**Kick-off: hand-launched reconnaissance aircraft**

The national civil-protection agency is tendering for a small battery-powered fixed-wing aircraft. Its crews search for missing people and watch fires and floods where there is no runway. One person throws the aircraft. It flies a stored route, sends live pictures and lands by itself in a clearing.

What the tender asks:

- Three hours in the air on one charge.
- Flying mass up to 3.6 kg and span up to 1.8 m. No packed piece may be longer than 900 mm.
- A steerable, steadied view of the ground on all sides, in daylight (at least 1 megapixel) and thermal (640 by 512, the standard sensor).
- Live video over 10 km in line of sight, on the agency's 2.4 GHz ground stations.
- Sound structure at 4 g, and full control at 25 m/s.
- Landing on turf at up to 5 m/s of sink, with no net or runway. The cameras must be fit for the next flight.
- Storage at 70 °C in a closed vehicle. It flies in dry weather only.
- From case to ready in ten minutes, with hand tools. The crew must be able to make the motor safe by hand while they test the controls.
- Damaged wings and tails are replaced in the field, from spares bought under the same contract.

We expect to build 200 a year. The bid works at a factory cost of €8,000 per aircraft, cameras included, and €25,000 for all tooling.

We have our own machine shop, sheet-metal work, plastics and electronics assembly. Regular suppliers cover moulding, casting, composite lay-up, printing, joinery, plating and carbon stock.

Please come back with a layout, the load cases and a list of what must be tested.

The designer's answer:

**What three hours and a throw demand**

I plan for 3.2 kg, or 31.4 N. A wing of 1,600 by 160 mm has 0.256 m². At a lift coefficient of 1.3 it stalls at about 12.5 m/s, which is faster than most people can throw. The propeller must supply the rest. With 28 N of thrust the aircraft gains 8.8 m/s each second, so a 9 m/s throw becomes flying speed in about 0.4 s.

In cruise at 16 m/s, with an assumed lift-to-drag ratio of 11, drag is 2.9 N. The landing runner, 76 by 27 mm from ahead, adds 0.3 N at an assumed drag coefficient of 1. Together that is 51 W in the air and about 78 W from the battery. Electronics bring the mean to 94 W, so three hours take 282 Wh. Sixteen 21700 cells of 18 Wh hold 288 Wh. Twelve would hold 216 Wh and last 2.3 hours.

The load cases are:

- 4 g in flight, which leaves 45 N of net lift on each wing.
- 11 N on the tailplane and 6 N on the fin at 25 m/s.
- Landing: 5 m/s stopped in 25 mm of turf is 500 m/s², or 51 g.

**Propeller in front, battery next, camera under the wing**

A pusher would clear the camera's view, but its blades would turn just behind the throwing hand. I put the motor in the nose. The 1.1 kg of cells follows it and balances the tail; I estimate the balance point at 28% of the chord. The cells lie crosswise in three rows, and their 70 mm length sets the pod's width of 80.

The 330 mm propeller folds. Two magnets and a Hall sensor park it level, so no blade hangs down at landing.

**A camera that looks down but must not land on its glass**

A vertical pan axis is the usual choice. Its bearings, motor and neck would have to stand between the head and the wing, and would push the head more than 20 mm lower. I lay the outer axis along the flight direction instead: endless roll through a slip ring, then ±95° of tilt. The drive then lies behind the head. The price is a weak direction dead ahead, where roll only turns the picture, and no view to the rear.

In flight the head hangs 7 mm below the keel. A fixed skid 10 mm deep would still leave it 3 mm proud of the line from chin to skid. So the whole gimbal swings up on its two rubber dampers, 65 mm behind the head. About 16° lifts the head by nearly 18 mm, some 11 above the keel. The head first turns its glass upward.

That alone isn't enough: the stowed head clears the line of chin and keel by about 7 mm, and the load case sinks both 25. So a runner 27 mm deep stands under the keel, behind the head and out of its view. The line now falls 45 mm in the 181 from the chin's front to the runner, which is 35 at the head, 140 mm back. The head's underside lies 7 below the chin. That leaves 28 mm, or 26 square to the sloping ground. Without the swing, the runner would have to be 23 mm deeper still. It is 76 mm wide and 51 long, so at 25 mm of sink it displaces 96 cm³ of turf, as much as the keel would. It is printed in one piece with the camera housing, since the turf's drag would peel a bonded one, and adds about 24 g.

A small servo turns a lever under the fork's neck. The gimbal's 0.2 kg, 47 mm ahead of the hinge, needs 3.5 N at the neck, or 0.055 N m at the lever. The servo is rated at 0.11; bending the dampers comes on top and must be measured. At the end of its travel the lever stands at dead centre with its hub in a saddle of the housing. The landing load, about 175 N at the neck, therefore bypasses the gears. If the servo fails, the ground can push the head up by itself.

Roll and tilt use direct torque motors rated at 0.02 N m. Fork and head weigh 0.16 kg; an assumed 2 mm of imbalance at 4 g needs 0.013.

**Wings that come off and still carry 4 g**

A one-piece wing breaks the 900 mm limit, so each panel plugs into the pod's side. One carbon joiner, 11.94 mm outside and 8 inside, reaches 158 mm into each spar. Net lift gives 45 N × 0.318 m = 14.3 N m at the root, or 107 MPa in the joiner. Landing asks more: about 0.45 kg a panel × 500 m/s² × 0.318 m = 72 N m, or some 540 MPa. A 4 mm pin sets the incidence, one M4 screw holds the panel, and a plug joins its wires. The spar is a 14 by 12 mm tube at the section's thickest point, which is 18 mm. Where the joiner ends, landing gives it about 0.36 kg × 500 m/s² × 0.3 m = 54 N m, or some 440 MPa.

Moulded glass-epoxy shells would be stiffer. Pod, nose, housing, tail and wings need at least ten moulds, and at roughly €3,000 each they exceed the tooling budget. The wing skin is therefore a 0.5 mm polycarbonate sheet, cut flat, bent hot and wrapped round a foam core. It weighs about 130 g a panel. A printed shell of 1 mm would weigh about 215.

**A pod without moulds**

Pod, nose, camera housing, hatches, tail and ailerons are sintered PA12, which needs no tooling at 200 a year. Their walls are mostly 0.9 to 1.4 mm, and hollow surfaces need holes to let the powder out. Nylon also lets the 2.4 GHz antennas sit inside the housing, where carbon skins would screen them. It is too soft for the long hatch openings, so a 4 by 1 mm carbon strip stiffens each rim from the middle of the battery bay to past the rear hatch.

Metal goes where fits or heat demand it: 6061 for the firewall, boom socket and bearing housings, 7075 for the propeller hub, gimbal shafts and fin post. Flat plates are laser-cut.

**Moving the surfaces**

| Surface | Needed at 25 m/s | Servo, rated |
|---|---|---|
| Aileron | 0.06 N m (hinge coefficient 0.3) | 0.3 N m |
| Tailplane | 11 N × 26 mm = 0.29 N m | 0.4 N m |
| Fin | 6 N × 17 mm = 0.10 N m | 0.4 N m |

The tailplane moves as a whole and rises 50°, which holds the aircraft in a deep stall. It descends steeply into a clearing without a parachute to repack. But at about 12.5 m/s, 5 m/s of sink allows a path of only 24°. Flight tests must find a tailplane angle that keeps to it, at the price of a longer clearing. Arms and horns are both 12 mm, so surface and servo turn alike. The fin sits directly on its servo's spline, and a long acetal bearing takes its bending.

The boom is a 15 by 13 mm carbon tube. In flight it sees 11 N × 0.45 m = 5 N m, or 34 MPa. At landing, about 0.2 kg of tail at 51 g and 0.4 m gives 40 N m, or some 280 MPa. That case needs a test, and first a sum for the pod's nylon sleeve, which takes about 850 N at each end (40 / 0.047).

**Current, signals and air**

A launch draws 43 A. Two flat copper bars carry it under the pack, where round cable would lift the cells. The XT60 plug isolates the battery. A sunken arming button cuts only the motor's supply, so the servos stay alive for checks.

Aileron leads run behind the spar, tail leads inside the boom. The airspeed probe stands 200 mm from the centre, outside the propeller's 165 mm radius, and two silicone hoses run to a sensor in the wing tip. Cooling air enters through the nose ring and leaves through slots and side vents.

Motor, cells, servos, cameras, bearings, slip ring and carbon stock are bought.

**Building and mending it**

The nose is fitted with its motor and bus bars while it is open behind, then bonded to the pod. The camera housing is built as a unit and held by four screws. Wings and tail are finished separately. In the field, one screw opens the battery hatch, one more under it frees each wing, and three free the tail.

**Check against the tender**

- Endurance: not shown. It takes 282 of 288 Wh by calculation, which leaves only 2% for launch and climb, and without the new cells asked for below; to be tested with them.
- Mass 3.2 of 3.6 kg as planned, span 1.6 of 1.8 m: met. Longest packed piece: met, 774 of 900 mm with the tail taken off.
- Pictures: 1280 by 960 (1.2 megapixels, 1 asked) and 640 by 512, met; steadiness to be tested. View on all sides: missed. The head sees the ground ahead, below and to both sides, but it tilts only 5° past straight down, so the aircraft must turn to show what lies behind. Dead ahead, the pod's chin hides most of what lies above the horizon. Will the agency accept circling to look behind? If not, the vertical pan axis must come back, with its lower head; the runner must then be at least 26 mm deeper (20 / 0.77) and fold out of the view in flight.
- Video over 10 km: not shown. The agency must name its ground stations' standard and antenna gain, for the choice of radio and the link budget; then to be tested.
- 4 g: the joiner is at 107 MPa, still to be set against its supplier's bending strength. The thin skin's stiffness in twist is the weak spot; to be tested.
- Control at 25 m/s: servo torque suffices on every surface; handling to be tested.
- Landing at 5 m/s: not shown, and still to be tested. The head has 1 mm to spare on an assumed sink, so the test must set the runner's depth. Joiner, spars and boom need tubes proven above 540, 440 and 280 MPa, or thicker ones. What some 11 m/s of forward speed does to runner and nose must be worked out. On the keel alone, the back of the fork would touch after about 6 mm of sink, and past about 11 the back of the head, but not the glass. With the runner, 26 mm stay free for the 25 of the load case. The aircraft then lies about 14° nose down, and the nose ring dips some 7 mm into the turf. The test must also show that soil in the air inlet does the motor no harm.
- 70 °C: each aileron has 1.5 mm at both ends for a growth of about 1.6 in all; bonds and foam to be tested. Common 21700 cells are rated for storage only up to 60 °C, so the battery misses this. Overheated cells can catch fire: it needs a make rated for 70 °C, perhaps at more weight, that gives 11 A a cell at launch (43 / 4) and holds at least 17.6 Wh (282 / 16), plus what launch, climb, that weight and any error in the assumed lift-to-drag ratio and runner's drag take.
- Ready in ten minutes: to be tested.
- Throw, stored route and automatic landing: to be tested, the throw first, since its 9 m/s is assumed.
- Motor made safe with live controls: not shown. The latching arming button does it, but whether the power board's motor switch can fail closed must be worked out.
- Field replacement: met, since wings and tail come off with screws and plugs.
- Cost: not costed. Parts must be priced against the €8,000, and tools against the €25,000, before we bid. Printing without moulds, wrapped sheet wings and stock carbon tubes serve it.

Two more weaknesses remain. Only its weight keeps the gimbal on its rest in flight, so it floats in a gust below 0 g; it needs a spring or catch that the stow servo can overcome. Gaps are the head's only seals, which suits dry weather alone.

The model that follows still has common cells, no spring or catch on the gimbal, and no vertical pan axis. I won't release it before the landing angle, the landing loads and the cells are settled and the agency has answered on the view behind, since that answer changes the head and the runner.

design.py (build123d, millimetres) builds the pieces and their assembly, and ends with product, the parts list, where each made piece names the folder of its shop programs. Its other words: bodies: what moves as one, the first standing still; joins: how the copies of a body hold; joints: a tree, each at 0 in the pose drawn; stops: copies that meet at the end of a range; loops: pins that close a linkage; followers: pushed along until they touch; cables: drawn only; order: each copy with the way it comes from, and how far; show: about six seconds of the product at work; stands: false if it is held, hung or bolted down; yearly: how many are made in a year; spec: the ratings, loads, sizes and flows of such a product; drives: what moves each axis; balances: it walks, flies, swims or balances. Part 1 of 4:

FILE: design.py
"""Hand-launched reconnaissance aircraft: folding nose propeller, roll-and-tilt camera head, all-moving tail."""

from functools import cache
from math import acos, atan2, comb, cos, degrees, hypot, pi, radians, sin, sqrt

from build123d import *


# x runs to the left wing, y aft from the spinner's tip, z up from the thrust line.
SPAN, LENGTH = 1600, 840
THRUST_Z = 146.85
GLUE, GAP, RUN = 0.05, 0.2, 0.03  # bond line; play between printed pieces; play of a reamed pivot

# Pod
POD_HALF, POD_TOP, POD_CHIN, POD_KEEL = 40, 25, -49, -67
POD_R, WALL = 5, 1.4
NOSE_Y, NOSE_R, BLEND_Y, SHOULDER_Y = 15, 19, 44, 64
JOIN_Y, LAP = 165, 18  # the nose is a piece of its own, open behind while the drive goes in
KEEL_END, POD_END, KNUCKLE_Z = 277, 330, 2
ARCH_FRONT, ARCH_REAR, ARCH_TOP = 168, 238.5, -5.5
ARCH_FRONT_R, ARCH_REAR_R = 20.5, 36.5
SPLIT_Y, SPLIT_Z = 222, -2  # seam of the camera housing, under the root shoe
SIDE_SCREW = (236, -14)
REAR_SCREW_X, REAR_SCREW_Z = 6, -14
VENT = [(259, -9), (280, -9), (276, -17), (276, -32), (265, -32), (265, -19)]
HATCH_Z = 21.5
CROWN_H, CROWN_FOOT, CROWN_TOP = 5, (60, (64, 214), 12), (46, (88, 204), 6)  # of the battery hatch: width, ends and corner radius
RIM_STRIP, RIM_STRIP_Y, RIM_STRIP_Z = (1, 4), (125, 320), 19.4
OUTLETS_X, OUTLET_Y, OUTLET = (-10.5, -3.5, 3.5, 10.5), 40, (15, 3)  # for the motor's air, on top of the nose
EAR_SWEEP, EAR_SWEEP_Y, EAR_SWEEP_R = 48.6, (188, 238), 34  # hollow in the arch's crown, 3 clear of the rolling ears and fork
FORK_NICHE_R, FORK_NICHE_Y, FORK_NICHE_Z = 70, 242.6, (-42.5, -23)  # room for the stowed fork
NECK_HOLE, NECK_GUIDE, NECK_RISE, CHEEK_W = 19.5, 15.6, 7.8, 13  # slot for the fork's neck: wide in flight, close when stowed
RUNNER_H, RUNNER_W, RUNNER_Y, RUNNER_R = 27, 76, (241, 292), 6  # under the keel: it keeps the stowed head off the turf
RUNNER_SOLE, RUNNER_CELLS = 2, [(242.5, 257.5), (259, 274), (275.5, 290.5)]
BATTERY_HATCH, BATTERY_HATCH_SCREWS = (54, 223), [(0, 218)]
AVIONICS_HATCH, AVIONICS_HATCH_SCREWS = (232, 290), [(-16, 285), (16, 285)]
FRAME_Y, FRAME_T, FRAME_RIBS, FRAME_SCREWS = 54.8, 1.5, (-36, -12, 12), [(-32, -12), (32, -12)]

# Propeller drive, along the thrust line
PROP_D, PROP_PITCH, PROP_ANGLE = 330, 203, 28
BLADE_PIN_R, BLADE_ROOT, BLADE_FOLD = 23, 8, 63.5  # standard folding blades: 8 root, 3 pin
BLADE_ROWS = [(30, 7.5, 6), (42, 14, 4.5), (60, 22, 3.4), (85, 27, 2.8), (115, 25, 2.2), (145, 17, 1.6), (158, 11, 1.2), (PROP_D / 2, 5, 0.9)]  # radius, chord, thickness
YOKE_Y, YOKE_T, YOKE_W, YOKE_L, YOKE_HOLES = 5.5, 6, 14, 54, [(-11.5, 0), (11.5, 0)]
YOKE_SLOT, YOKE_FLOOR, YOKE_BORE = BLADE_ROOT + 0.2, BLADE_PIN_R - BLADE_ROOT / 2 - 0.2, 8.1
SPINNER_R, SPINNER_FLAT, SPINNER_RIM, SPANNER_R = 10, 5, 4.5, 6.8
COLLET_Y, COLLET_L, COLLET_D, COLLET_THREAD, COLLET_PITCH = 0.5, 16, 8, 6, 0.75
CONE_Z, CONE_D, SLIT_W, SLIT_Z = 11.3, 9.6, 1.5, 9.5
BACKPLATE_D, BACKPLATE_T = 22, 2.5
MOTOR_SHAFT, MOTOR_SHAFT_L, MOTOR_CROSS = 5, 15, 25  # 35 mm outrunner: four M3 on a 25 cross
FIREWALL_T, FIREWALL_STEP, FIREWALL_SPIGOT, FIREWALL_FLATS, FIREWALL_BORE = 2.2, 1, 33, 31, 12
MOTOR_PLATE_D, MOTOR_PLATE_T = 35, 0.8
SLOT_R, SLOT_W, SLOT_ARC = 13.5, 4, 36
CONTROLLER, CONTROLLER_AT = (32, 16, 7), (0, 35.8, -32.4)  # on the nose's sloping floor
PARK_R, PARK_MAGNET, PARK_SENSOR, PARK_SENSOR_Z = 10.3, (6, 3), (6, 16), -16

# Battery: 4S4P of 21700 cells lying crosswise
CELL_D, CELL_L, CELL_PITCH = 21.2, 70.2, 21.5  # a welded pack of one make of cell
PACK_Y, PAPER_T, BARRIER_W = 68.2, 0.25, 12
CELLS = [(column, row) for row in range(3) for column in range(5)] + [(5, 2)]
SERIES = [[(0, 0), (0, 1), (0, 2), (1, 2)], [(1, 0), (2, 0), (1, 1), (2, 1)], [(3, 0), (4, 0), (3, 1), (4, 1)], [(2, 2), (3, 2), (4, 2), (5, 2)]]  # from minus to plus
HOLDER_RIM, HOLDER_IN, HOLDER_OUT, HOLDER_EYE = 0.85, 27, 36.5, 7
STRIP_T, STRIP_W = 0.5, 8
STRIPS = {  # the cell ends that each strip runs over
    "minus": [(0, 0), (0, 2), (1, 2)],
    "front": [(1, 2), (0, 2), (0, 0), (2, 0), (2, 1), (1, 1)],
    "middle": [(2, 1), (1, 1), (1, 0), (4, 0), (4, 1), (3, 1)],
    "rear": [(2, 2), (5, 2), (4, 2), (4, 0), (3, 0), (3, 1)],
    "plus": [(2, 2), (5, 2)],
}
TAB_COLUMNS, TAB_L = {"minus": 1, "plus": 3}, 18.6  # the end strips fold over the deck onto the boards' pads
DECK_X, DECK_Y, DECK_T, PAD_T, SENSE_X = (-24, 14.5), (-1, 73), 1.5, 1.2, -8
LOOP_AT, LOOP_W, LOOP_T = (2.5, 1.5), 6, 0.5  # the gap between cells that lies nearest the pack's balance point
BATTERY_TRAY_W, BATTERY_TRAY_Y, BATTERY_TRAY_T = 71, (65.5, 160.5), 0.5
STRAP_X, STRAP_W, STRAP_T, STRAP_SLOT_Z, STRAP_BAR, STRAP_BAR_D = 21, 10, 0.8, 11, (189.4, 4.5), 4
BUS_X, BUS_W, BUS_Y, BUS_RISE, BUS_TOE, BUS_TAB = 21, 10, 64.5, 22, 19, 11
XT60, XT60_PITCH = (-11, 192, 23.5), 7.2  # where plug and socket meet: above the hatch's rim, with finger room on both sides

# Boards and switch
POWER_BOARD, POWER_AT = (72, 46, 1.6), (0, 256, 3)
POWER_HOLES = [(x, y) for x in (-32, 32) for y in (-19, 19)]
POWER_ENDS = {  # solder pads and sockets
    "battery plus": (-14.6, -18.5), "battery minus": (-7.4, -18.5), "motor minus": (0, -18.5), "motor plus": (7.2, -18.5),
    "right wing": (-31.5, -8), "left wing": (31.5, -8), "airspeed": (22.5, -18.5), "throttle": (23, -11.6),
    "autopilot": (-17, 18.5), "tail": (17, 18.3), "payload": (31.5, 7), "arming": (-31.5, 8),
}
TRAY_Z, TRAY_T, TRAY_HALF, TRAY_Y = -33, 3, 37, (241, 294)
TRAY_SCREWS = [(x, y) for x in (-31, 31) for y in (245, 289)]
STACK_X, STACK_Y, STACK_PITCH, MODULE_H, SPACER_H = 19, 267, 30.5, 11, 4  # standard 30.5 square of M3
STACK_HOLES = [(x * STACK_PITCH / 2, y * STACK_PITCH / 2) for x in (-1, 1) for y in (-1, 1)]
STACK_SCREWS = [(side * STACK_X + x, STACK_Y + y) for side in (1, -1) for x, y in STACK_HOLES]
SWITCH_AT, SWITCH_WELL, GNSS_AT = (-23, 308, 16.5), 17, (23, 310.5)  # the button lies below the skin, out of the way of the throwing hand

# Wing: y from the leading edge, z from the flat underside
WING_Y, WING_Z, CHORD = 168, 1, 160
SKIN_T, BEND_FLAT = 0.5, 0.6
WING_ARCS = [(100, 6), (12, 19), (2.2, 105), (20, 22), (50, 16), (110, 12), (365, 13)]  # radius and angle, from the underside round the nose
ROOT_X, RIB_T, SKIN_END, SHOE = 42, 10, 792, 2
SPAR, SPAR_D, SPAR_END, JOINER_D, JOINER_L, JOINER_PLAY = (46, 9), 14, 780, 12, 400, 0.06
WING_SCREW, TONGUE_W, TONGUE_Z = (32, 31), 12, (3, 8)
WING_PIN, WING_PIN_D, WING_PLUG, PLUG_SIZE, WING_DUCT = (105, 6.5), 4, (60, 9), (9, 6), (57.5, 9)
CORE_END, CORE_CELLS = 150, [(25, 8.2, 20, 9), (77, 8, 26, 10), (100, 6.8, 14, 7)]  # y, z, length and height of each void
AILERON_X, HINGE, HINGE_CUT, HINGE_ROD = (430, 760), (120, 5.1), 116.5, 2
AILERON_END_GAP = 1.5  # room for the nylon to grow in the heat
REAR_SPAR_Y, REAR_SPAR_T = 111, 3
HINGE_RIB_X, HINGE_RIB_T, HINGE_RIB_Y = 602, 3, 91
SERVO_FRAME_X, SERVO_FRAME_Y, ROUTER_R = (400, 444), 55, 3
WINDOW_X, WINDOW_Y = (403, 441), (57, 107)
WING_SERVO, WING_SERVO_LUGS, LUG_DEPTH = (432.3, 90, 6.6), (-26.5, 10.5), 13

# Airspeed probe: on the left wing, just outside the propeller's wash
PITOT, PITOT_D, PITOT_CORE = (200, 5.5), 4, 2
PITOT_TIP, STATIC_PORTS, PITOT_SEAT, PITOT_END = -75, -55, 17, 25.5
PITOT_MOUNT_X, PITOT_MOUNT_END, PITOT_BAY_X = (196, 208), 31, (196, 220)
HOSES_Y, HOSE_X, NIPPLE_X, NIPPLE_D, NIPPLE_WALL, SENSOR_Y = (20.5, 27.5), (209, 792), (203, 214), 2, 0.3, (18, 30)

# Linkages: arm and horn are alike, so a surface turns as far as its servo
ARM_R, ARM_T, ARM_PLANE, HORN_D, CLEVIS_PIN = 12, 1.6, 3.7, 5, 2
SPLINE_D, SPLINE_H, SPLINE_TEETH, SPLINE_DEPTH = 5, 3.5, 25, 0.25  # standard 25T servo spline

# Boom, in the pod's sizes, and tail: the tail's y from the tail mount's nose, z from its underside
BOOM_D, BOOM_Z, BOOM_Y, BOOM_SCREW_Y, BOOM_SEAT = 15, 8.5, 283, 300, 26
SOCKET_D, BOOM_FRAME_Y, FLANGE_Y, TAIL_PLUG_Y = 18, (294.7, 296.7), 312, 289
CLAMP_NECK, CLAMP_L, CLAMP_EARS, CLAMP_SLIT, CLAMP_SCREW_X = 7, 7, (29, 9), 1, 11.8
TAIL_Y, TAIL_Z, TAIL_WALL = 664, -1, 1.2
TAIL_ROWS = [(0, 9.5, 9.5, 19, 9), (6, 9.8, 9, 21, 7), (18, 11.3, 8.5, 40, 3), (26, 12.8, 9, 42, 3), (60, 20, 10, 42, 3), (78, 25, 20, 24, 3), (108, 30, 29, 14, 3)]  # y, half widths below and above, height, edge radius
TAIL_TOP, TAIL_DECK, TAIL_BAY, FLOOR_T = 42, 33, (27, 96), 1.5
FLOOR_SCREWS = [(-10.2, 48), (10.2, 48), (-20.5, 89), (20.5, 89)]
TAIL_SERVO_TABS, TAB_Z, TAB_T = (-8.5, 19.5), -7, 1.5
ELEVATOR_SERVO, RUDDER_SERVO = (8, 72, 7.5), (0, 38, 26)
PIVOT, PIVOT_D, PIVOT_HALF, PIVOT_SCREW_X = (102, 7.5), 4, 42, 37
ROCKER_X, ROCKER_LEAN = 5.5, 15
TILLER_SEAT, TILLER_W, TILLER_T, TILLER_END = (7.5, 32, 1.5), 10, 3, 36  # the rocker's arm, from the pivot
BUSH_X, BUSH_D, BUSH_L, BUSH_FLANGE = 30, 7, 6, (9, 0.8)
NOTCH_HALF, NOTCH_Y = 31.2, 26
TAILPLANE_ROWS = [(0, -27, 9), (136, 2, 6), (144, 6, 5.4), (149, 14, 4.4), (151.5, 28, 3.2), (153, 62, 1.4)]  # x, leading edge from the pivot, thickness
FIN_ROWS = [(0, -8, 93, 7.5), (135, -6, 94, 6.5), (143, -2, 93, 5), (147, 8, 90, 2)]  # height, edges from the pivot, thickness
TAIL_POLES = [(0, 0), (0, 0.29), (0.1, 0.57), (0.3, 0.63), (0.6, 0.46), (1, 0)]  # the section of both, as shares of chord and thickness
FIN_Z, FIN_TONGUE, FIN_SCREWS, SHELL_T = 43.5, 4, (4, 11), 0.9
POST_D, POST_Z, POST_L = 9, 26.5, 32
FIN_BEARING, FIN_BEARING_Y, FIN_BEARING_SCREWS = (13, 28, 7), 7, (8, 17)
FIN_SLEEVE_D, FIN_SLEEVE_L = 12, 8

# Gimbal: from where its axes cross
GIMBAL_AT = (0, 202, -52)
HEAD_HALF, HEAD_R, HEAD_CORNER, HEAD_FRONT, HEAD_SEAM = 36, 22, 13, -21, -13.5
LENS_X, THERMAL_WINDOW, DAY_WINDOW, WINDOW_SEAT = 14.5, 24, 12, 1.5
FACE_SCREWS = [(-28, -10), (28, -10), (-28, 10), (28, 10), (0, -15.5)]
FACE_HOLE, FACE_COUNTERBORE, FACE_BOSS = 2.6, 4.5, 6.3  # for M2 between two printed pieces: ISO 273 coarse, DIN 974
CAMERA_PLATE_Y, PLATE_T, CAMERA_SCREW_Z = 12, 1.5, 7
FORK_IN, FORK_OUT, FORK_THROAT, FORK_BACK, FORK_R, EAR_R, FORK_HUB = 37, 43, 24.5, 34.5, 31, 11, 18
EAR_FLOOR, EAR_RECESS, FORK_SCREW_Y = 41.4, 17.5, 31
JOURNAL, BEARING_D, BEARING_W, BEARING_LIP = 7.98, 16, 5, 14  # 688 bearings
STATOR_D, STATOR_W, ENCODER_W, CABLE_BORE, CABLE_FLARE = 22, 5, 2, 5, 0.8
TRUNNION_D, TRUNNION_NECK, TRUNNION_STEP, TRUNNION_L = 24.5, 19, 6.5, 10.8
AXLE_X, AXLE_HUB, AXLE_HUB_T, AXLE_SCREW_R = 40, 16, 3.2, 5.8
DAMPER_X, DAMPER_Y, DAMPER_Z, DAMPER_L, DAMPER_RIB = 29, 61, 2, 8, 2.4  # the two dampers are the hinge on which the gimbal swings up
DAMPER_THREAD, DAMPER_BUSH, DAMPER_DISC = 3.1, 3.2, 0.8
GIMBAL_PLATE_Y, GIMBAL_PLATE_IN, GIMBAL_PLATE_OUT = 44.9, 21, 33.5
GIMBAL_PLATE_TOE, GIMBAL_PLATE_LEG = 10, 3  # half width of the toe that it rests on; its legs end so far under the roll axis
REST_PAD, REST_PAD_Y, BUFFER_D, BUFFER_TIP, BUFFER_H, BUFFER_Y = (18, 6), 47, 8, 6.7, 5, 66.5
ROLL_D, ROLL_L, ROLL_WEB, ROLL_SCREW_R = 25, 21, 2, 10.25
ROLL_NOSE_D, ROLL_NOSE_Y, ROLL_SHOULDER = 11, 28, 10
BALANCE_RING = (21.9, 9, 2.8)

# Stow drive: for landing, a lever lifts the fork's neck until the head lies above the keel
STOW_SERVO, STOW_SERVO_SIZE, STOW_SEAT_H = (17, 41, -9.2), (23.5, 8, 17), 1.5
LEVER_L, LEVER_HUB, LEVER_T, LEVER_SOCKET, LEVER_TIP_R = 15.8, 8, 3.5, 2.5, 1
LEVER_TIP, LEVER_UP = 7, 44  # degrees: half of its tip, and its rise from level at dead centre
SWING_END = 17.8  # degrees: the neck meets the top of its slot

ALONG_X, ALONG_Y, ALONG_Z = Vector(1, 0, 0), Vector(0, 1, 0), Vector(0, 0, 1)
SIDES = (1, -1)
CUT, KEEP = Mode.SUBTRACT, Mode.INTERSECT
ON_BASE = (Align.CENTER, Align.CENTER, Align.MIN)

INSIDE = POD_HALF - WALL
ROOF = POD_TOP - WALL
CORE_INSET = SKIN_T + GLUE
SLANT = Vector(0, POD_END - KEEL_END, KNUCKLE_Z - POD_KEEL).normalized()
SLANT_OUT = Vector(0, SLANT.Z, -SLANT.Y)
REAR_SCREWS = [Vector(side * REAR_SCREW_X, KEEL_END, POD_KEEL) + SLANT * ((REAR_SCREW_Z - POD_KEEL) / SLANT.Z) for side in SIDES]
MOTOR_Y = NOSE_Y + FIREWALL_T + MOTOR_PLATE_T
CHIN_IN = Vector(0, -POD_CHIN - NOSE_R, (BLEND_Y + SHOULDER_Y) / 2 - NOSE_Y).normalized()
CONTROLLER_SEAT = Location(Plane(CONTROLLER_AT, x_dir=ALONG_X, z_dir=CHIN_IN))
BUS_Z = POD_CHIN + WALL + GLUE
HOLDER_R = CELL_PITCH / 2 + HOLDER_RIM
FIRST_CELL = (PACK_Y, BUS_Z + STRIP_T + BATTERY_TRAY_T + HOLDER_R)
DECK_Z = 2 * CELL_PITCH + CELL_D / 2 + PAPER_T
PAD_Z = DECK_Z + DECK_T + PAD_T
HORN_HOLE, HINGE_BORE = CLEVIS_PIN + RUN, HINGE_ROD + RUN
DAMPERS = [(side * DAMPER_X, DAMPER_Z) for side in SIDES]
BAY_FLOOR = POD_KEEL + WALL - GIMBAL_AT[2]
LEVER_Z = SPLINE_H - LEVER_SOCKET
ROLL_Y = GIMBAL_PLATE_Y + PLATE_T
ROLL_MOTOR = 2 * BEARING_W + ROLL_WEB
ROLL_SCREWS = [(ROLL_SCREW_R * sin(radians(a)), ROLL_SCREW_R * cos(radians(a))) for a in (45, 135, 225, 315)]
MOTOR_SCREWS = [(MOTOR_CROSS / 2 * x, MOTOR_CROSS / 2 * y) for x, y in ((1, 0), (0, 1), (-1, 0), (0, -1))]
ROCKER_WAY = Vector(0, sin(radians(ROCKER_LEAN)), cos(radians(ROCKER_LEAN)))
TAILPLANE_END = LENGTH - TAIL_Y - PIVOT[0]
SOCKET_L = POD_END - BOOM_Y
REAR_SPAR_L = HINGE_RIB_X - HINGE_RIB_T / 2 - SERVO_FRAME_X[1]


# ---------------------------------------------------------------- Features


def block(x, y, z, mode=Mode.ADD):
    """A box between two values on each axis."""
    with Locations([(sum(x) / 2, sum(y) / 2, sum(z) / 2)]):
        Box(abs(x[1] - x[0]), abs(y[1] - y[0]), abs(z[1] - z[0]), mode=mode)


def about(middle, size):
    return middle - size / 2, middle + size / 2


def boss(starts, way, d, length, mode=Mode.ADD):
    with Locations([Plane(Vector(start), z_dir=way) for start in starts]):
        Cylinder(d / 2, length, align=ON_BASE, mode=mode)


def hole(starts, way, d, depth, lead=0):
    """Flat-ended holes, with a lead-in or countersink of 90 degrees."""
    boss(starts, way, d, depth, CUT)
    if lead:
        with Locations([Plane(Vector(start), z_dir=way) for start in starts]):
            Cone(d / 2 + lead, d / 2, lead, align=ON_BASE, mode=CUT)


def turned(profile, mode=Mode.ADD):
    """A (radius, z) outline revolved about z."""
    with BuildSketch(Plane.XZ) as half:
        with BuildLine():
            Polyline(profile, close=True)
        make_face()
    revolve(half.sketch, Axis.Z, mode=mode)


def outline(points, plane=Plane.XY, radius=0):
    with BuildSketch(plane) as shape:
        with BuildLine():
            Polyline(points, close=True)
        make_face()
        if radius:
            fillet(shape.vertices(), radius)
    return shape.sketch


def side_prism(points, x, radius=0, mode=Mode.ADD):
    """A (y, z) outline extruded between two values of x."""
    extrude(outline(points, Plane.YZ.offset(min(x)), radius), abs(x[1] - x[0]), dir=ALONG_X, mode=mode)


def other_hand(piece):
    with BuildPart() as part:
        add(piece)
        mirror(about=Plane.YZ, mode=Mode.REPLACE)
    return part.part


# ---------------------------------------------------------------- Wing section


def wing_arcs(inset=0):
    """Start, middle and end of each arc of the section, inset from the outside."""
    arcs, point, heading, nose = [], Vector(0, 0), 0, 0
    outward = lambda angle: Vector(-sin(radians(angle)), -cos(radians(angle)))
    for radius, angle in WING_ARCS:
        centre = point - outward(heading) * radius
        arcs.append([centre + outward(heading + angle * share) * (radius - inset) for share in (0, 0.5, 1)])
        if heading < 90 < heading + angle:
            nose = centre.X - radius
        heading += angle
        point = centre + outward(heading) * radius + outward(heading + 90) * BEND_FLAT
    return [[p - Vector(nose, 0) for p in arc] for arc in arcs]


def wing_back(y, inset=0):
    """A point of the straight run from the last arc to the trailing edge."""
    start, fall = wing_arcs(inset)[-1][-1], radians(sum(angle for _, angle in WING_ARCS) - 180)
    return start + Vector(cos(fall), -sin(fall)) * ((y - start.X) / cos(fall))


def wing_line(inset, end):
    arcs = wing_arcs(inset)
    with BuildLine() as line:
        last = (end, inset)
        for arc in arcs:
            Line(last, arc[0])
            ThreePointArc(*arc)
            last = arc[-1]
        Line(last, wing_back(end, inset))
    return line.line


def wing_section(x, inset, end=CHORD - 5, y=None):
    """The section at x, inset from the outside; y keeps a stretch of the chord."""
    with BuildSketch(Plane.YZ.offset(x)) as section:
        with BuildLine():
            add(wing_line(inset, end))
            Line((end, inset), wing_back(end, inset))
        make_face()
        if y:
            with Locations((sum(y) / 2, 0)):
                Rectangle(y[1] - y[0], CHORD, mode=KEEP)
    return section.sketch


def wing_prism(x, inset, end=CHORD - 5, y=None, mode=Mode.ADD):
    extrude(wing_section(x[0], inset, end, y), x[1] - x[0], dir=ALONG_X, mode=mode)


def on_wing(x, point):
    """A point of the wing section in the pod's sizes."""
    return x, WING_Y + point[0], WING_Z + point[1]


# ---------------------------------------------------------------- Pod


def nose_section(y, inset):
    """From the round nose ring to the full section: a straight taper, then a blend."""
    rate, fore = 1 / ((BLEND_Y + SHOULDER_Y) / 2 - NOSE_Y), min(y, SHOULDER_Y)
    past = max(fore - BLEND_Y, 0) / (SHOULDER_Y - BLEND_Y)
    share, slope = rate * (fore - NOSE_Y - past**2 * (SHOULDER_Y - BLEND_Y) / 2), rate * (1 - past)
    flares = [full - NOSE_R for full in (POD_HALF, POD_TOP, -POD_CHIN)]
    half, top, chin = (NOSE_R + flare * share - inset * hypot(1, flare * slope) for flare in flares)
    corner = NOSE_R - 0.5 + (POD_R - NOSE_R + 0.5) * share - inset
    with BuildSketch(Plane.XZ.offset(-y)) as section:
        with Locations((0, (top - chin) / 2)):
            RectangleRounded(2 * half, top + chin, corner)
    return section.sketch


@cache
def nose_body(inset):
    first = MOTOR_Y if inset else NOSE_Y
    with BuildPart() as part:
        loft([nose_section(first + (SHOULDER_Y - first) * k / 8, inset) for k in range(9)])
        loft([nose_section(y, inset) for y in (SHOULDER_Y, JOIN_Y)], ruled=True)
    return part.part


@cache
def pod_body(inset):
    """The pod's outer shape, or the room inside it."""
    half, top, step_y = POD_HALF - inset, POD_TOP - inset, GIMBAL_AT[1]
    keel = (KEEL_END - inset * (1 - SLANT.Y) / SLANT.Z, POD_KEEL + inset)
    knuckle = (POD_END - inset, KNUCKLE_Z + inset * (1 - SLANT.Z) / SLANT.Y)
    with BuildPart() as part:
        with BuildSketch(Plane.YZ) as side:
            Polygon((step_y, top), (step_y, keel[1]), keel, knuckle, (knuckle[0], top), align=None)
            fillet(side.vertices().sort_by(Axis.X)[2:], 8 - inset)
        extrude(amount=half, both=True)
        fillet([edge for edge in part.edges() if abs(edge.center().X) > half - 0.1 and edge.center().Y > step_y + 1], POD_R - inset)
        extrude(nose_section(JOIN_Y, inset), step_y - JOIN_Y, dir=ALONG_Y)
        add(nose_body(inset))
        with BuildSketch(Plane.YZ) as arch:
            with Locations(((ARCH_FRONT + ARCH_REAR) / 2, ARCH_TOP + inset)):
                Rectangle(ARCH_REAR - ARCH_FRONT + 2 * inset, 80, align=(Align.CENTER, Align.MAX))
            fillet(arch.vertices().group_by(Axis.Y)[-1].sort_by(Axis.X)[0], ARCH_FRONT_R + inset)
            fillet(arch.vertices().group_by(Axis.Y)[-1].sort_by(Axis.X)[-1], ARCH_REAR_R + inset)
        extrude(amount=POD_HALF + 1, both=True, mode=CUT)
    return part.part


def ear_sweep(grow, mode=Mode.ADD):
    with BuildSketch(Plane.XY.offset(GIMBAL_AT[2])) as half:
        with Locations((0, EAR_SWEEP_Y[0] - grow)):
            Rectangle(EAR_SWEEP + grow, EAR_SWEEP_Y[1] - EAR_SWEEP_Y[0] + 2 * grow, align=Align.MIN)
        fillet(half.vertices().group_by(Axis.Y)[-1].sort_by(Axis.X)[-1], EAR_SWEEP_R + grow)
    revolve(half.sketch, Axis(GIMBAL_AT, ALONG_Y), mode=mode)


@cache
def pod_shell():
    """The whole skin with its root shoes: the pod behind its nose, the camera housing and the hatches are cut from it."""
    with BuildPart() as dome:
        ear_sweep(WALL)
        add(pod_body(WALL / 2), mode=KEEP)
    with BuildPart() as part:
        add(pod_body(0))
        arch = [face for face in part.faces() if abs(face.center().X) < 0.1 and ARCH_FRONT - 0.1 < face.center().Y < ARCH_REAR + 0.1 and face.center().Z < 0]
        fillet({edge for face in arch for edge in face.edges() if abs(edge.center().X) > 1 or edge.center().Z < POD_CHIN + 0.1}, 1.8)
        extrude(wing_section(-ROOT_X, -SHOE, CHORD).moved(Pos(0, WING_Y, WING_Z)), 2 * ROOT_X, dir=ALONG_X)
        add(pod_body(WALL), mode=CUT)
        add(dome.part)
        ear_sweep(0, CUT)
    return part.part


def hatch_line(span, mode):
    """What lies above a hatch's seam."""
    block(about(0, 2 * ROOT_X), span, (HATCH_Z, POD_TOP + 1), mode)


def rim_rebates():
    """Seats of the carbon strips that carry the battery's weight over the arch, and the tail's past the avionics hatch."""
    for side in SIDES:
        block((side * (INSIDE - RIM_STRIP[0] - GAP), side * (INSIDE + GLUE)), (SHOULDER_Y + 0.5, RIM_STRIP_Y[1] + GAP), (RIM_STRIP_Z - RIM_STRIP[1] / 2 - GLUE, HATCH_Z), CUT)


def firewall_spigot(plane, play=0):
    with BuildSketch(plane) as spigot:
        Circle((FIREWALL_SPIGOT + play) / 2)
        Rectangle(FIREWALL_FLATS + play, FIREWALL_FLATS + play, mode=KEEP)
    return spigot.sketch


def make_pod_nose():
    """Motor and battery bay; it is bonded over the pod's laps, and the rim strips tie it on."""
    with BuildPart() as ribs:
        with BuildSketch(Plane.XZ.offset(-FRAME_Y)):
            with Locations([(side * POD_HALF, z) for side in SIDES for z in FRAME_RIBS]):
                Rectangle(13, 2)
            with Locations(FRAME_SCREWS):
                Circle(3)
        extrude(amount=20)
        with Locations(CONTROLLER_SEAT):
            Box(CONTROLLER[0] + 3, CONTROLLER[1], 6)
            Box(CONTROLLER[0] + 2 * GAP, CONTROLLER[1], 3, align=ON_BASE, mode=CUT)
        for side in SIDES:  # rails under the battery tray
            block((side * HOLDER_IN, side * POD_HALF), (BATTERY_TRAY_Y[0], JOIN_Y - 5), (POD_CHIN, BUS_Z + STRIP_T))
        add(nose_body(WALL / 2), mode=KEEP)
    with BuildPart() as part:
        add(nose_body(0))
        add(nose_body(WALL), mode=CUT)
        add(ribs.part)
        hatch_line(BATTERY_HATCH, CUT)
        rim_rebates()
        hole([(x, FRAME_Y, z) for x, z in FRAME_SCREWS], -ALONG_Y, 3, 6)
        with BuildSketch():
            with Locations([(x, OUTLET_Y) for x in OUTLETS_X]):
                SlotOverall(*OUTLET, rotation=90)
        extrude(amount=POD_TOP, mode=CUT)
        # The lip lies between firewall and motor plate; its four flats take the motor's torque.
        hole([(0, NOSE_Y + FIREWALL_STEP, 0)], -ALONG_Y, 4 * NOSE_R, 2 * FIREWALL_STEP)
        extrude(firewall_spigot(Plane.XZ, GAP), MOTOR_Y, dir=ALONG_Y, mode=CUT)
        hole([(0, NOSE_Y + FIREWALL_T, 0)], ALONG_Y, MOTOR_PLATE_D + GAP, MOTOR_PLATE_T)
    return part.part


def make_pod():
    wide, bury, rim = about(0, 2 * POD_HALF + 2), POD_HALF - WALL / 2, RIM_STRIP_Z - RIM_STRIP[1] / 2 - GLUE
    board_screws = [(x, POWER_AT[1] + y, POWER_AT[2]) for x, y in POWER_HOLES]
    rear_seats = [point - SLANT_OUT * WALL for point in REAR_SCREWS]
    with BuildPart() as flange:
        add(pod_body(WALL / 2))
        block(wide, (FLANGE_Y, POD_END), (SPLIT_Z, SPLIT_Z + 3), KEEP)
        with BuildSketch():
            with Locations((0, FLANGE_Y)):
                RectangleRounded(2 * (INSIDE - 1.4), 19, 3)
        extrude(amount=5, both=True, mode=CUT)
    with BuildPart() as hoop:  # under the deck between the hatches
        half = [(POD_HALF, POD_TOP), (POD_HALF, 13), (29, HATCH_Z)]
        extrude(outline(half + [(-x, z) for x, z in half[::-1]], Plane.XZ.offset(-BATTERY_HATCH[1])), 5, dir=ALONG_Y)
        add(pod_body(WALL / 2), mode=KEEP)
    with BuildPart() as lap:
        extrude(nose_section(JOIN_Y, WALL + GAP), LAP, dir=-ALONG_Y)
        extrude(nose_section(JOIN_Y, WALL / 2), 2, dir=ALONG_Y)
        block(about(0, 2 * HOLDER_OUT + 1.4), (0, ARCH_FRONT), (POD_KEEL, POD_TOP), CUT)
        block(wide, (0, ARCH_FRONT), (POD_CHIN + POD_R, rim), KEEP)
    with BuildPart() as part:
        add(pod_shell())
        block(wide, (0, JOIN_Y), (POD_KEEL, POD_TOP + 1), CUT)
        block(wide, (SPLIT_Y, POD_END + 1), (POD_KEEL - 1, SPLIT_Z), CUT)
        add([flange.part, hoop.part, lap.part])
        block(about(0, 16), (JOIN_Y - 4, JOIN_Y + 2), about(POD_CHIN + WALL + GAP + 0.6, 1.2))  # tongue over the nose's floor
        for span, screws in ((BATTERY_HATCH, BATTERY_HATCH_SCREWS), (AVIONICS_HATCH, AVIONICS_HATCH_SCREWS)):
            hatch_line(span, CUT)
            for x, y in screws:
                side_prism([(y - 4, ROOF), (span[1], ROOF), (span[1], ROOF + 0.7), (span[1] + 8, ROOF + 0.7), (span[1], ROOF - 6), (y - 4, ROOF - 6)], about(x, 8))
            hole([(x, y, ROOF) for x, y in screws], -ALONG_Z, 4, 6)
        # Boom sleeve, the frame that takes the tail's moment, and the web for the housing's rear screws
        extrude(outline([(x * bury, z) for x, z in ((-1, 3), (1, 3), (1, ROOF + 0.7), (-1, ROOF + 0.7))], Plane.XZ.offset(-BOOM_FRAME_Y[0]), POD_R - 0.7), BOOM_FRAME_Y[1] - BOOM_FRAME_Y[0], dir=ALONG_Y)
        boss([(0, BOOM_Y - 2, BOOM_Z)], ALONG_Y, SOCKET_D + 2.6, SOCKET_L + 2)
        boss([(0, BOOM_SCREW_Y, BOOM_Z)], ALONG_Z, 8, ROOF + 0.7 - BOOM_Z)
        low, high = rear_seats[0] - SLANT * 4.5, rear_seats[0] + SLANT * 6
        toe = low - SLANT_OUT * 6.5
        side_prism([(low.Y, low.Z), (high.Y, high.Z), (high.Y, BOOM_Z), (toe.Y, BOOM_Z), (toe.Y, toe.Z)], about(0, 2 * REAR_SCREW_X + 8))
        hole(rear_seats, -SLANT_OUT, 4, 5.5)
        hole([(0, POD_END, BOOM_Z)], -ALONG_Y, SOCKET_D + GAP, SOCKET_L, 0.3)
        block(about(0, PLUG_SIZE[0] + 0.3), (BOOM_Y - 2, BOOM_Y), about(BOOM_Z, PLUG_SIZE[1] + 0.3), CUT)
        hole([(0, BOOM_SCREW_Y, POD_TOP)], -ALONG_Z, 3.4, POD_TOP - BOOM_Z)
        hole([(0, BOOM_SCREW_Y, POD_TOP)], -ALONG_Z, 4, 5)
        boss([Vector(SWITCH_AT) - ALONG_Z * WALL], ALONG_Z, SWITCH_WELL + 2 * WALL, POD_TOP - SWITCH_AT[2] + WALL / 2)
        hole([SWITCH_AT], ALONG_Z, SWITCH_WELL, POD_TOP)
        hole([SWITCH_AT], -ALONG_Z, 7.2, WALL)
        # Saddle for the battery socket
        block(about(XT60[0], 19), (XT60[1] + 0.5, XT60[1] + 9), (XT60[2] - 6, XT60[2]))
        block(about(XT60[0], 16 + GAP), (XT60[1], XT60[1] + 9), (XT60[2] - 4, XT60[2]), CUT)
        side_prism([(XT60[1] - 3, ARCH_TOP + 0.7), (XT60[1] + 13, ARCH_TOP + 0.7), (XT60[1] + 9, XT60[2] - 6), (XT60[1] + 0.5, XT60[2] - 6)], about(XT60[0], 5))
        # Bar for the battery strap, between two cheeks
        boss([(STRAP_X - STRAP_W / 2 - 1, *STRAP_BAR)], ALONG_X, STRAP_BAR_D, STRAP_W + 2)
        for side in SIDES:
            block(about(STRAP_X + side * (STRAP_W / 2 + 1.3), 2), (STRAP_BAR[0] - 1.7, STRAP_BAR[0] + 4), (ARCH_TOP + 0.7, STRAP_BAR[1] + 2.5))
        for x, y, z in board_screws:
            block((x - 4, bury) if x > 0 else (-bury, x + 4), about(y, 8), (SPLIT_Z, z))
        for side in SIDES:
            inward = -side * ALONG_X
            block((side * (INSIDE - 1.4), side * bury), (JOIN_Y + 1, RIM_STRIP_Y[1] + GAP), (10, rim))  # ledge under the rim strip
            block((side * HOLDER_IN, side * (HOLDER_OUT - 1)), (PACK_Y + 4 * CELL_PITCH + HOLDER_R + 0.3, JOIN_Y + 2), about(FIRST_CELL[1], 16))  # keeps the pack off the bus bars
            block((side * (INSIDE - 1.4), side * bury), (SIDE_SCREW[0] - 4.5, FLANGE_Y), (SPLIT_Z, SPLIT_Z + 3))  # longeron
            block((side * (INSIDE - 3), side * bury), (WING_Y + WING_SCREW[1], SIDE_SCREW[0]), (SPLIT_Z, POWER_AT[2]))  # it carries the longeron on to the arch's floor
            block((side * (INSIDE - 1.4), side * (INSIDE - GAP)), (246, FLANGE_Y), (SPLIT_Z - 3, SPLIT_Z))  # lip that locates the housing
            block((side * (INSIDE - 5.6), side * (INSIDE - GLUE)), about(SIDE_SCREW[0], 9), (SIDE_SCREW[1], SPLIT_Z + 3))
            boss([(side * (INSIDE - GLUE), *SIDE_SCREW)], inward, 9, 5.6 - GLUE)
            hole([(side * INSIDE, *SIDE_SCREW)], inward, 4, 6)
            # Wing root: joiner, tongue and its screw, incidence pin, socket
            boss([on_wing(side * bury, SPAR)], inward, JOINER_D + 4, 7)
            hole([on_wing(side * ROOT_X, SPAR)], inward, JOINER_D + 0.1, 12, 0.5)
            seat = on_wing(side * WING_SCREW[0], (WING_SCREW[1], TONGUE_Z[0]))
            block((side * (WING_SCREW[0] - 5), side * bury), about(seat[1], 10), (ARCH_TOP + 0.9, seat[2]))
            hole([seat], -ALONG_Z, 5, 7)
            block((side * 36, side * ROOT_X), about(seat[1], TONGUE_W + 2 * GAP), (seat[2], WING_Z + TONGUE_Z[1] + 2 * GAP), CUT)
            hole([on_wing(side * ROOT_X, WING_PIN)], inward, WING_PIN_D + 0.1, 5, 0.4)
            _, plug_y, plug_z = on_wing(0, WING_PLUG)
            block((side * 34, side * ROOT_X), about(plug_y, PLUG_SIZE[0] + 0.3), about(plug_z, PLUG_SIZE[1] + 0.3), CUT)
        hole(board_screws, -ALONG_Z, 4, 5)
        ear_sweep(0, CUT)
        rim_rebates()
    return part.part


def fork_niche(grow, mode=Mode.ADD):
    with BuildSketch(Plane.XY.offset(FORK_NICHE_Z[0] - grow)) as niche:
        with Locations((0, FORK_NICHE_Y - FORK_NICHE_R)):
            Circle(FORK_NICHE_R + grow)
        with Locations((0, SPLIT_Y)):
            Rectangle(2 * POD_HALF, FORK_NICHE_R, align=(Align.CENTER, Align.MIN), mode=KEEP)
    extrude(niche.sketch, FORK_NICHE_Z[1] - FORK_NICHE_Z[0] + 2 * grow, dir=ALONG_Z, mode=mode)


def neck_opening():
    """The tapered slot of the fork's neck, and the stow lever's sweep, which ends in the saddle of its hub."""
    x, _, z = STOW_SERVO
    saddle, taper = LEVER_HUB + GAP, acos((NECK_HOLE - NECK_GUIDE) / 2 / NECK_RISE)
    flank = [(d / 2 * sin(taper), rise + d / 2 * cos(taper)) for d, rise in ((NECK_HOLE, 0), (NECK_GUIDE, NECK_RISE))]
    with BuildSketch(Plane(GIMBAL_AT, x_dir=ALONG_X, z_dir=-ALONG_Y)) as opening:
        Circle(NECK_HOLE / 2)
        with Locations((0, NECK_RISE)):
            Circle(NECK_GUIDE / 2)
        Polygon(*flank, *[(-u, v) for u, v in flank[::-1]], align=None)
        with Locations((x, z)):
            Circle(saddle / 2)
        with Locations(Location((x, z), -LEVER_UP)):
            Rectangle(x, saddle, align=(Align.MAX, Align.CENTER))
        with Locations((0, BAY_FLOOR)):
            Rectangle(x, saddle, align=Align.MIN)
    return opening.sketch


def make_camera_housing():
    """The gimbal hangs far back on two ribs. Stowed, its neck stands between the lever and a cheek, and runner and chin take the ground."""
    bury, rib_y = POD_HALF - WALL / 2, GIMBAL_AT[1] + DAMPER_Y
    servo, half = Vector(GIMBAL_AT) + Vector(STOW_SERVO), STOW_SERVO_SIZE[1] / 2
    seat_x, seat_z = servo.X - half - GAP, servo.Z - half - GLUE
    with BuildPart() as inside:
        fork_niche(WALL)
        for x, top in (((-CHEEK_W, 0), GIMBAL_AT[2] + NECK_RISE + WALL), ((servo.X, POD_HALF), servo.Z)):  # cheek and saddle
            block(x, (ARCH_REAR, servo.Y - LEVER_Z), (POD_KEEL, top))
        block((seat_x - WALL, POD_HALF), (servo.Y - LEVER_Z + GAP, rib_y), (POD_KEEL, seat_z))
        block((seat_x - WALL, seat_x), (servo.Y, rib_y), (seat_z, seat_z + STOW_SEAT_H))  # it locates the stow servo
        for side in SIDES:
            block((side * (GIMBAL_PLATE_IN + 4), side * POD_HALF), (rib_y - DAMPER_RIB, rib_y), (POD_KEEL, TRAY_Z - 4))
        add(pod_body(WALL / 2), mode=KEEP)
    upright = lambda y, z: [(y[0], z), (y[1], z), (y[1], TRAY_Z), (y[0], TRAY_Z)]
    with BuildPart() as runner:  # its cells are open at the sides; the web between them takes the turf's drag
        side_prism(upright(RUNNER_Y, POD_KEEL - RUNNER_H), about(0, RUNNER_W), RUNNER_R)
        for side in SIDES:
            for y in RUNNER_CELLS:
                side_prism(upright(y, POD_KEEL - RUNNER_H + RUNNER_SOLE), (side, side * POD_HALF), RUNNER_R - RUNNER_SOLE, CUT)
        add(pod_body(WALL / 2), mode=CUT)
    with BuildPart() as part:
        add(pod_shell())
        block(about(0, 2 * POD_HALF + 2), (SPLIT_Y + 0.1, POD_END + 1), (POD_KEEL - 1, SPLIT_Z), KEEP)
        add([inside.part, runner.part])
        for x, y in TRAY_SCREWS:
            block((x - 4, bury) if x > 0 else (-bury, x + 4), about(y, 8), (TRAY_Z - 5, TRAY_Z))
        hole([(x, y, TRAY_Z) for x, y in TRAY_SCREWS], -ALONG_Z, 4, 5)
        fork_niche(0, CUT)
        ear_sweep(0, CUT)
        extrude(neck_opening(), FORK_NICHE_Y + WALL - GIMBAL_AT[1], dir=ALONG_Y, mode=CUT)
        hole([(x, rib_y, GIMBAL_AT[2] + z) for x, z in DAMPERS], -ALONG_Y, 2.3, DAMPER_RIB)
        hole([(x, ARCH_REAR - 1, GIMBAL_AT[2] + z) for x, z in DAMPERS], ALONG_Y, 4.6, 4)  # ways in for the dampers' screws
        hole([(-POD_HALF, *SIDE_SCREW)], ALONG_X, 3.4, 2 * POD_HALF)
        hole(REAR_SCREWS, -SLANT_OUT, 3.4, 2)
        side_prism(VENT, about(0, 2 * POD_HALF), 2.5, CUT)
    return part.part


def hatch(span, screws):
    """Two tongues hook under the deck in front; screws hold the rear."""
    with BuildPart() as part:
        add(pod_shell())
        hatch_line((span[0] + 2 * GAP, span[1] - 2 * GAP), KEEP)
        under = nose_section(min(span[0] - 3, SHOULDER_Y), WALL).bounding_box().max.Z - 0.1
        y = span[0]
        for side in SIDES:
            side_prism([(y - 3, under), (y + 1, under), (y + 1, ROOF + 0.6), (y + 8, ROOF + 0.6), (y + 5, under - 1.4), (y - 3, under - 1.4)], (side * 5, side * 13))
        hole([(x, y, POD_TOP) for x, y in screws], -ALONG_Z, 3.4, WALL)
    return part.part


def crown(z, mode=Mode.ADD):
    sections = []
    for (width, ends, radius), rise in ((CROWN_FOOT, 0), (CROWN_TOP, CROWN_H)):
        with BuildSketch(Plane.XY.offset(z + rise)) as section:
            with Locations((0, sum(ends) / 2)):
                RectangleRounded(width, ends[1] - ends[0], radius)
        sections.append(section.sketch)
    loft(sections, ruled=True, mode=mode)


def make_battery_hatch():
    """Its crown gives room to the pack's boards, leads, plug and lifting loop."""
    with BuildPart() as part:
        add(hatch(BATTERY_HATCH, BATTERY_HATCH_SCREWS))
        crown(POD_TOP)
        crown(ROOF, CUT)
    return part.part


def make_avionics_hatch():
    return hatch(AVIONICS_HATCH, AVIONICS_HATCH_SCREWS)


def cooling_slots(radius=SLOT_R, width=SLOT_W):
    with BuildSketch() as slots:
        with BuildLine(mode=Mode.PRIVATE):
            middle = CenterArc((0, 0), radius, 45 - SLOT_ARC / 2, SLOT_ARC)
        with PolarLocations(0, 4):
            SlotArc(middle, width)
    return slots.sketch


def make_firewall():
    """The nose ring. Its flange bears a knock on the spinner, and the flats of its spigot the motor's torque."""
    with BuildPart() as part:
        boss([(0, 0, 0)], -ALONG_Z, 2 * NOSE_R, FIREWALL_STEP)
        extrude(firewall_spigot(Plane.XY), FIREWALL_T, dir=-ALONG_Z)
        extrude(cooling_slots(), FIREWALL_T, dir=-ALONG_Z, mode=CUT)
        hole([(0, 0, 0)], -ALONG_Z, FIREWALL_BORE, FIREWALL_T)
        hole(MOTOR_SCREWS, -ALONG_Z, 3.4, FIREWALL_T, 1.66)
    return part.part


def make_motor_plate():
    """The motor's screws draw it onto the firewall; its rim passes the thrust to the nose's lip."""
    with BuildPart() as part:
        with BuildSketch():
            Circle(MOTOR_PLATE_D / 2)
            Circle(FIREWALL_BORE / 2, mode=CUT)
            add(cooling_slots(), mode=CUT)
            with Locations(MOTOR_SCREWS):
                Circle(1.7, mode=CUT)
        extrude(amount=MOTOR_PLATE_T)
    return part.part


def make_nose_frame():
    """Front stop of the battery and its shield from the motor. With it unscrewed, motor, controller and their joints lie open."""
    with BuildPart() as part:
        with BuildSketch():
            with Locations((0, -13.3)):
                RectangleRounded(72.5, 58, 6)
            with Locations((0, PARK_SENSOR_Z)):
                Rectangle(PARK_SENSOR[0] + GAP, PARK_SENSOR[1] + GAP, mode=CUT)
            with Locations([(side * 22.5, -12) for side in SIDES]):
                SlotOverall(26, 9, rotation=90, mode=CUT)
            with Locations((STRAP_X, STRAP_SLOT_Z)):
                SlotOverall(STRAP_W + 2, 1.8, mode=CUT)
        extrude(amount=FRAME_T)
        hole(FRAME_SCREWS, ALONG_Z, 2.4, FRAME_T, 1.04)
    return part.part


def make_battery_tray():
    """An unbroken liner over bus bars and throttle lead."""
    with BuildPart() as part:
        with BuildSketch():
            RectangleRounded(BATTERY_TRAY_W, BATTERY_TRAY_Y[1] - BATTERY_TRAY_Y[0], 3)
        extrude(amount=BATTERY_TRAY_T)
    return part.part


BUS_R = ARCH_FRONT_R + WALL + GLUE  # it follows the inside of the arch
BUS_CENTRE = Vector(ARCH_FRONT + ARCH_FRONT_R, ARCH_TOP - ARCH_FRONT_R)


def make_bus_bar():
    """It takes the motor's current under the battery tray; its solder ends lie ahead of the nose frame and behind the pack."""
    rising = Vector(-cos(radians(BUS_RISE)), sin(radians(BUS_RISE)))
    toe, heel = (Vector(y, BUS_Z + 2 * STRIP_T) for y in (BUS_Y, BUS_CENTRE.X - BUS_R - 2 * STRIP_T))
    with BuildPart() as part:
        with BuildSketch(Plane.YZ):
            with BuildLine():
                ends = []
                for lift in (0, STRIP_T):
                    r, bend = BUS_R + lift, 2 * STRIP_T - lift
                    knee = CenterArc(toe, bend, -90 - BUS_RISE, BUS_RISE) @ 0
                    ends.append([knee + rising * BUS_TOE, BUS_CENTRE + Vector(BUS_TAB, r)])
                    Line(ends[-1][0], knee)
                    Line(toe - Vector(0, bend), heel - Vector(0, bend))
                    CenterArc(heel, bend, -90, 90)
                    Line(heel + Vector(bend, 0), BUS_CENTRE - Vector(r, 0))
                    CenterArc(BUS_CENTRE, r, 90, 90)
                    Line(BUS_CENTRE + Vector(0, r), ends[-1][1])
                for pair in zip(*ends):
                    Line(*pair)
            make_face()
        extrude(amount=BUS_W / 2, both=True)
    return part.part


def make_power_board():
    with BuildPart() as part:
        with BuildSketch():
            RectangleRounded(*POWER_BOARD[:2], 2)
            with Locations(POWER_HOLES):
                Circle(1.6, mode=CUT)
            with Locations([at for name, at in POWER_ENDS.items() if name.endswith(("plus", "minus"))]):
                Circle(1.4, mode=CUT)
        extrude(amount=POWER_BOARD[2])
    return part.part

def make_avionics_tray():
    with BuildPart() as part:
        with BuildSketch():
            with Locations((0, sum(TRAY_Y) / 2)):
                RectangleRounded(2 * TRAY_HALF, TRAY_Y[1] - TRAY_Y[0], 3)
            with Locations((0, TRAY_Y[1])):
                RectangleRounded(48, 15, 3, mode=CUT)  # cable way
            with Locations((0, FORK_NICHE_Y - FORK_NICHE_R)):
                Circle(FORK_NICHE_R + WALL + 3 * GAP, mode=CUT)  # round the fork's niche
            with Locations([(side * STACK_X, STACK_Y) for side in SIDES]):
                RectangleRounded(20, 20, 4, mode=CUT)
            with Locations(TRAY_SCREWS):
                Circle(1.7, mode=CUT)
        extrude(amount=TRAY_T)
        hole(STACK_SCREWS, ALONG_Z, 3, TRAY_T)
    return part.part


# ---------------------------------------------------------------- Battery


def cell_at(column, row):
    return column * CELL_PITCH, row * CELL_PITCH


def pack_outline(x, reach):
    """The outline that lies at reach round the cells' middles."""
    (y1, z1), (y2, z2) = cell_at(4, 2), cell_at(5, 2)
    with BuildSketch(Plane.YZ.offset(x)) as shape:
        with Locations((y1 / 2, z1 / 2)):
            RectangleRounded(y1 + 2 * reach, z1 + 2 * reach, reach)
        with Locations((y2 - CELL_PITCH, z2)):
            SlotCenterToCenter(2 * CELL_PITCH, 2 * reach)
    return shape.sketch


HOLDER_RIB = [(HOLDER_OUT, 2 * CELL_PITCH + HOLDER_R), (HOLDER_IN + 1, PAD_Z + 1)]  # the slope that the lifting loop lies on


@cache
def make_left_cell_holder():
    reach, floor = CELL_PITCH / 2, CELL_L / 2 + STRIP_T + GLUE
    with BuildPart() as part:
        extrude(pack_outline(HOLDER_IN, HOLDER_R), HOLDER_OUT - HOLDER_IN, dir=ALONG_X)
        extrude(pack_outline(HOLDER_IN, reach), floor - HOLDER_IN, dir=ALONG_X, mode=CUT)
        posts = [(HOLDER_IN, *cell_at(column + 0.5, row + 0.5)) for column in range(4) for row in range(2)]
        boss(posts, ALONG_X, CELL_PITCH * sqrt(2) - 2 * reach, floor - HOLDER_IN)
        hole(posts, ALONG_X, HOLDER_EYE, HOLDER_OUT - HOLDER_IN)
        rib = [*HOLDER_RIB, (HOLDER_IN, HOLDER_RIB[1][1]), (HOLDER_IN, HOLDER_RIB[0][1])]
        extrude(outline(rib, Plane.XZ), cell_at(4, 2)[0], dir=ALONG_Y)
    return part.part


def make_right_cell_holder():
    with BuildPart() as part:
        add(other_hand(make_left_cell_holder()))
        for column in TAB_COLUMNS.values():  # ways out for the tabs
            block((-CELL_L / 2 - STRIP_T - GLUE, -HOLDER_IN), about(column * CELL_PITCH, STRIP_W + 2 + 2 * GAP), (DECK_Z - 1, PAD_Z + 1), CUT)
    return part.part


SENSE_HOLE = (SENSE_X, LOOP_AT[0] * CELL_PITCH)


def make_pack_deck():
    """It keeps the heat of monitor and fuse, and the two bare tabs, off the cells."""
    with BuildPart() as part:
        with BuildSketch():
            with Locations((sum(DECK_X) / 2, sum(DECK_Y) / 2)):
                RectangleRounded(DECK_X[1] - DECK_X[0], DECK_Y[1] - DECK_Y[0], 2)
            with Locations([(0, column * CELL_PITCH) for column in TAB_COLUMNS.values()]):
                Rectangle(CELL_L / 2 - GAP, STRIP_W + 2, align=(Align.MAX, Align.CENTER))
            with Locations(SENSE_HOLE):
                Circle(2.5, mode=CUT)
        extrude(amount=DECK_T)
    return part.part


def strip_outline(name, tab_end=PAD_Z - STRIP_T):
    points = [Vector(cell_at(*place)) for place in STRIPS[name]]
    with BuildSketch() as shape:
        for start, end in zip(points, points[1:]):
            with Locations((start + end) / 2):
                SlotCenterToCenter((end - start).length, STRIP_W, rotation=degrees(atan2(end.Y - start.Y, end.X - start.X)))
        if name in TAB_COLUMNS:
            root = cell_at(TAB_COLUMNS[name], 2)
            with Locations(root):
                Rectangle(STRIP_W, tab_end - root[1], align=(Align.CENTER, Align.MIN))
    return shape.sketch


def strip(name):
    with BuildPart() as part:
        extrude(strip_outline(name), STRIP_T, dir=ALONG_Z)
        if name in TAB_COLUMNS:
            revolve(part.faces().sort_by(Axis.Y)[-1], Axis((0, PAD_Z - STRIP_T, 2 * STRIP_T), ALONG_X), 90)
            block(about(TAB_COLUMNS[name] * CELL_PITCH, STRIP_W), (PAD_Z, PAD_Z + STRIP_T), (2 * STRIP_T, TAB_L))
    return part.part


def make_minus_strip():
    return strip("minus")


def make_front_strip():
    return strip("front")


def make_middle_strip():
    return strip("middle")


def make_rear_strip():
    return strip("rear")


def make_plus_strip():
    return strip("plus")


# ---------------------------------------------------------------- Propeller hub: z runs aft


def cone_radius(z):
    return COLLET_D / 2 + (CONE_D - COLLET_D) / 2 * (z - CONE_Z) / (COLLET_L - CONE_Z)


BACKPLATE_Z = YOKE_Y + YOKE_T - COLLET_Y
BACKPLATE_BORE = [(cone_radius(BACKPLATE_Z + 0.6), 0), (cone_radius(BACKPLATE_Z + 0.6), 0.6), (cone_radius(BACKPLATE_Z + BACKPLATE_T), BACKPLATE_T)]
BACKPLATE_OUTSIDE = [(BACKPLATE_D / 2 - 0.5, BACKPLATE_T), (BACKPLATE_D / 2, BACKPLATE_T - 0.5), (BACKPLATE_D / 2, 0)]
COLLET_OUTSIDE = [(COLLET_D / 2 - 0.5, 0), (COLLET_D / 2, 0.5), (COLLET_D / 2, CONE_Z), (CONE_D / 2, COLLET_L)]
COLLET_BORE = MOTOR_SHAFT  # reamed H7: it slides on until the spinner is tightened
COLLET_FLOOR, COLLET_VENT = MOTOR_Y - MOTOR_SHAFT_L - COLLET_Y, 3  # the shaft's end stops it with the backplate 1 clear of the firewall


def make_collet():
    """The spinner draws its slit cone into the backplate, which shuts it on the motor's shaft."""
    with BuildPart() as part:
        turned([*COLLET_OUTSIDE, (COLLET_BORE / 2, COLLET_L), (COLLET_BORE / 2, COLLET_FLOOR), (COLLET_VENT / 2, COLLET_FLOOR), (COLLET_VENT / 2, 0)])
        block(about(0, SLIT_W), about(0, CONE_D + 1), (SLIT_Z, COLLET_L), CUT)
    return part.part


def make_backplate():
    with BuildPart() as part:
        turned(BACKPLATE_BORE + BACKPLATE_OUTSIDE)
    return part.part


SPINNER_ARC = 8


def make_spinner():
    """A domed nut, M8 x 0.75, with two holes for a pin spanner."""
    with BuildPart() as part:
        with BuildSketch(Plane.XZ):
            with BuildLine():
                Polyline((SPINNER_R, SPINNER_RIM), (SPINNER_R, YOKE_Y), (COLLET_D / 2, YOKE_Y), (COLLET_D / 2, 0), (SPINNER_FLAT, 0))
                RadiusArc((SPINNER_FLAT, 0), (SPINNER_R, SPINNER_RIM), -SPINNER_ARC)
            make_face()
        revolve(axis=Axis.Z)
        hole([(side * SPANNER_R, 0) for side in SIDES], ALONG_Z, 2, YOKE_Y)
    return part.part


def make_propeller_yoke():
    with BuildPart() as part:
        with BuildSketch():
            RectangleRounded(YOKE_L, YOKE_W, 1)
            with Locations([(side * (YOKE_FLOOR + 10), 0) for side in SIDES]):
                RectangleRounded(20, YOKE_SLOT, 1.6, mode=CUT)
            with Locations(YOKE_HOLES):
                Circle(3, mode=CUT)
            Circle(YOKE_BORE / 2, mode=CUT)
        extrude(amount=YOKE_T)
        hole([(side * BLADE_PIN_R, -YOKE_W / 2, YOKE_T / 2) for side in SIDES], ALONG_Y, 3.1, YOKE_W)
    return part.part


# ---------------------------------------------------------------- Wing


def servo_window(inset=0):
    with BuildSketch(Plane.XY.offset(SPAR[1])) as window:
        with Locations((sum(WINDOW_X) / 2, sum(WINDOW_Y) / 2)):
            RectangleRounded(WINDOW_X[1] - WINDOW_X[0] - 2 * inset, WINDOW_Y[1] - WINDOW_Y[0] - 2 * inset, 2)
    return window.sketch


@cache
def wing_skin():
    with BuildPart() as part:
        with BuildSketch(Plane.YZ.offset(ROOT_X)):
            with BuildLine():
                add(wing_line(0, CHORD))
                add(wing_line(SKIN_T, CHORD))
                Line((CHORD, 0), (CHORD, SKIN_T))
                Line(wing_back(CHORD), wing_back(CHORD, SKIN_T))
            make_face()
        extrude(amount=SKIN_END - ROOT_X, dir=ALONG_X)
        block(AILERON_X, (HINGE_CUT, CHORD + 1), (-1, 20), CUT)
        extrude(servo_window(), 12, mode=CUT)
    return part.part
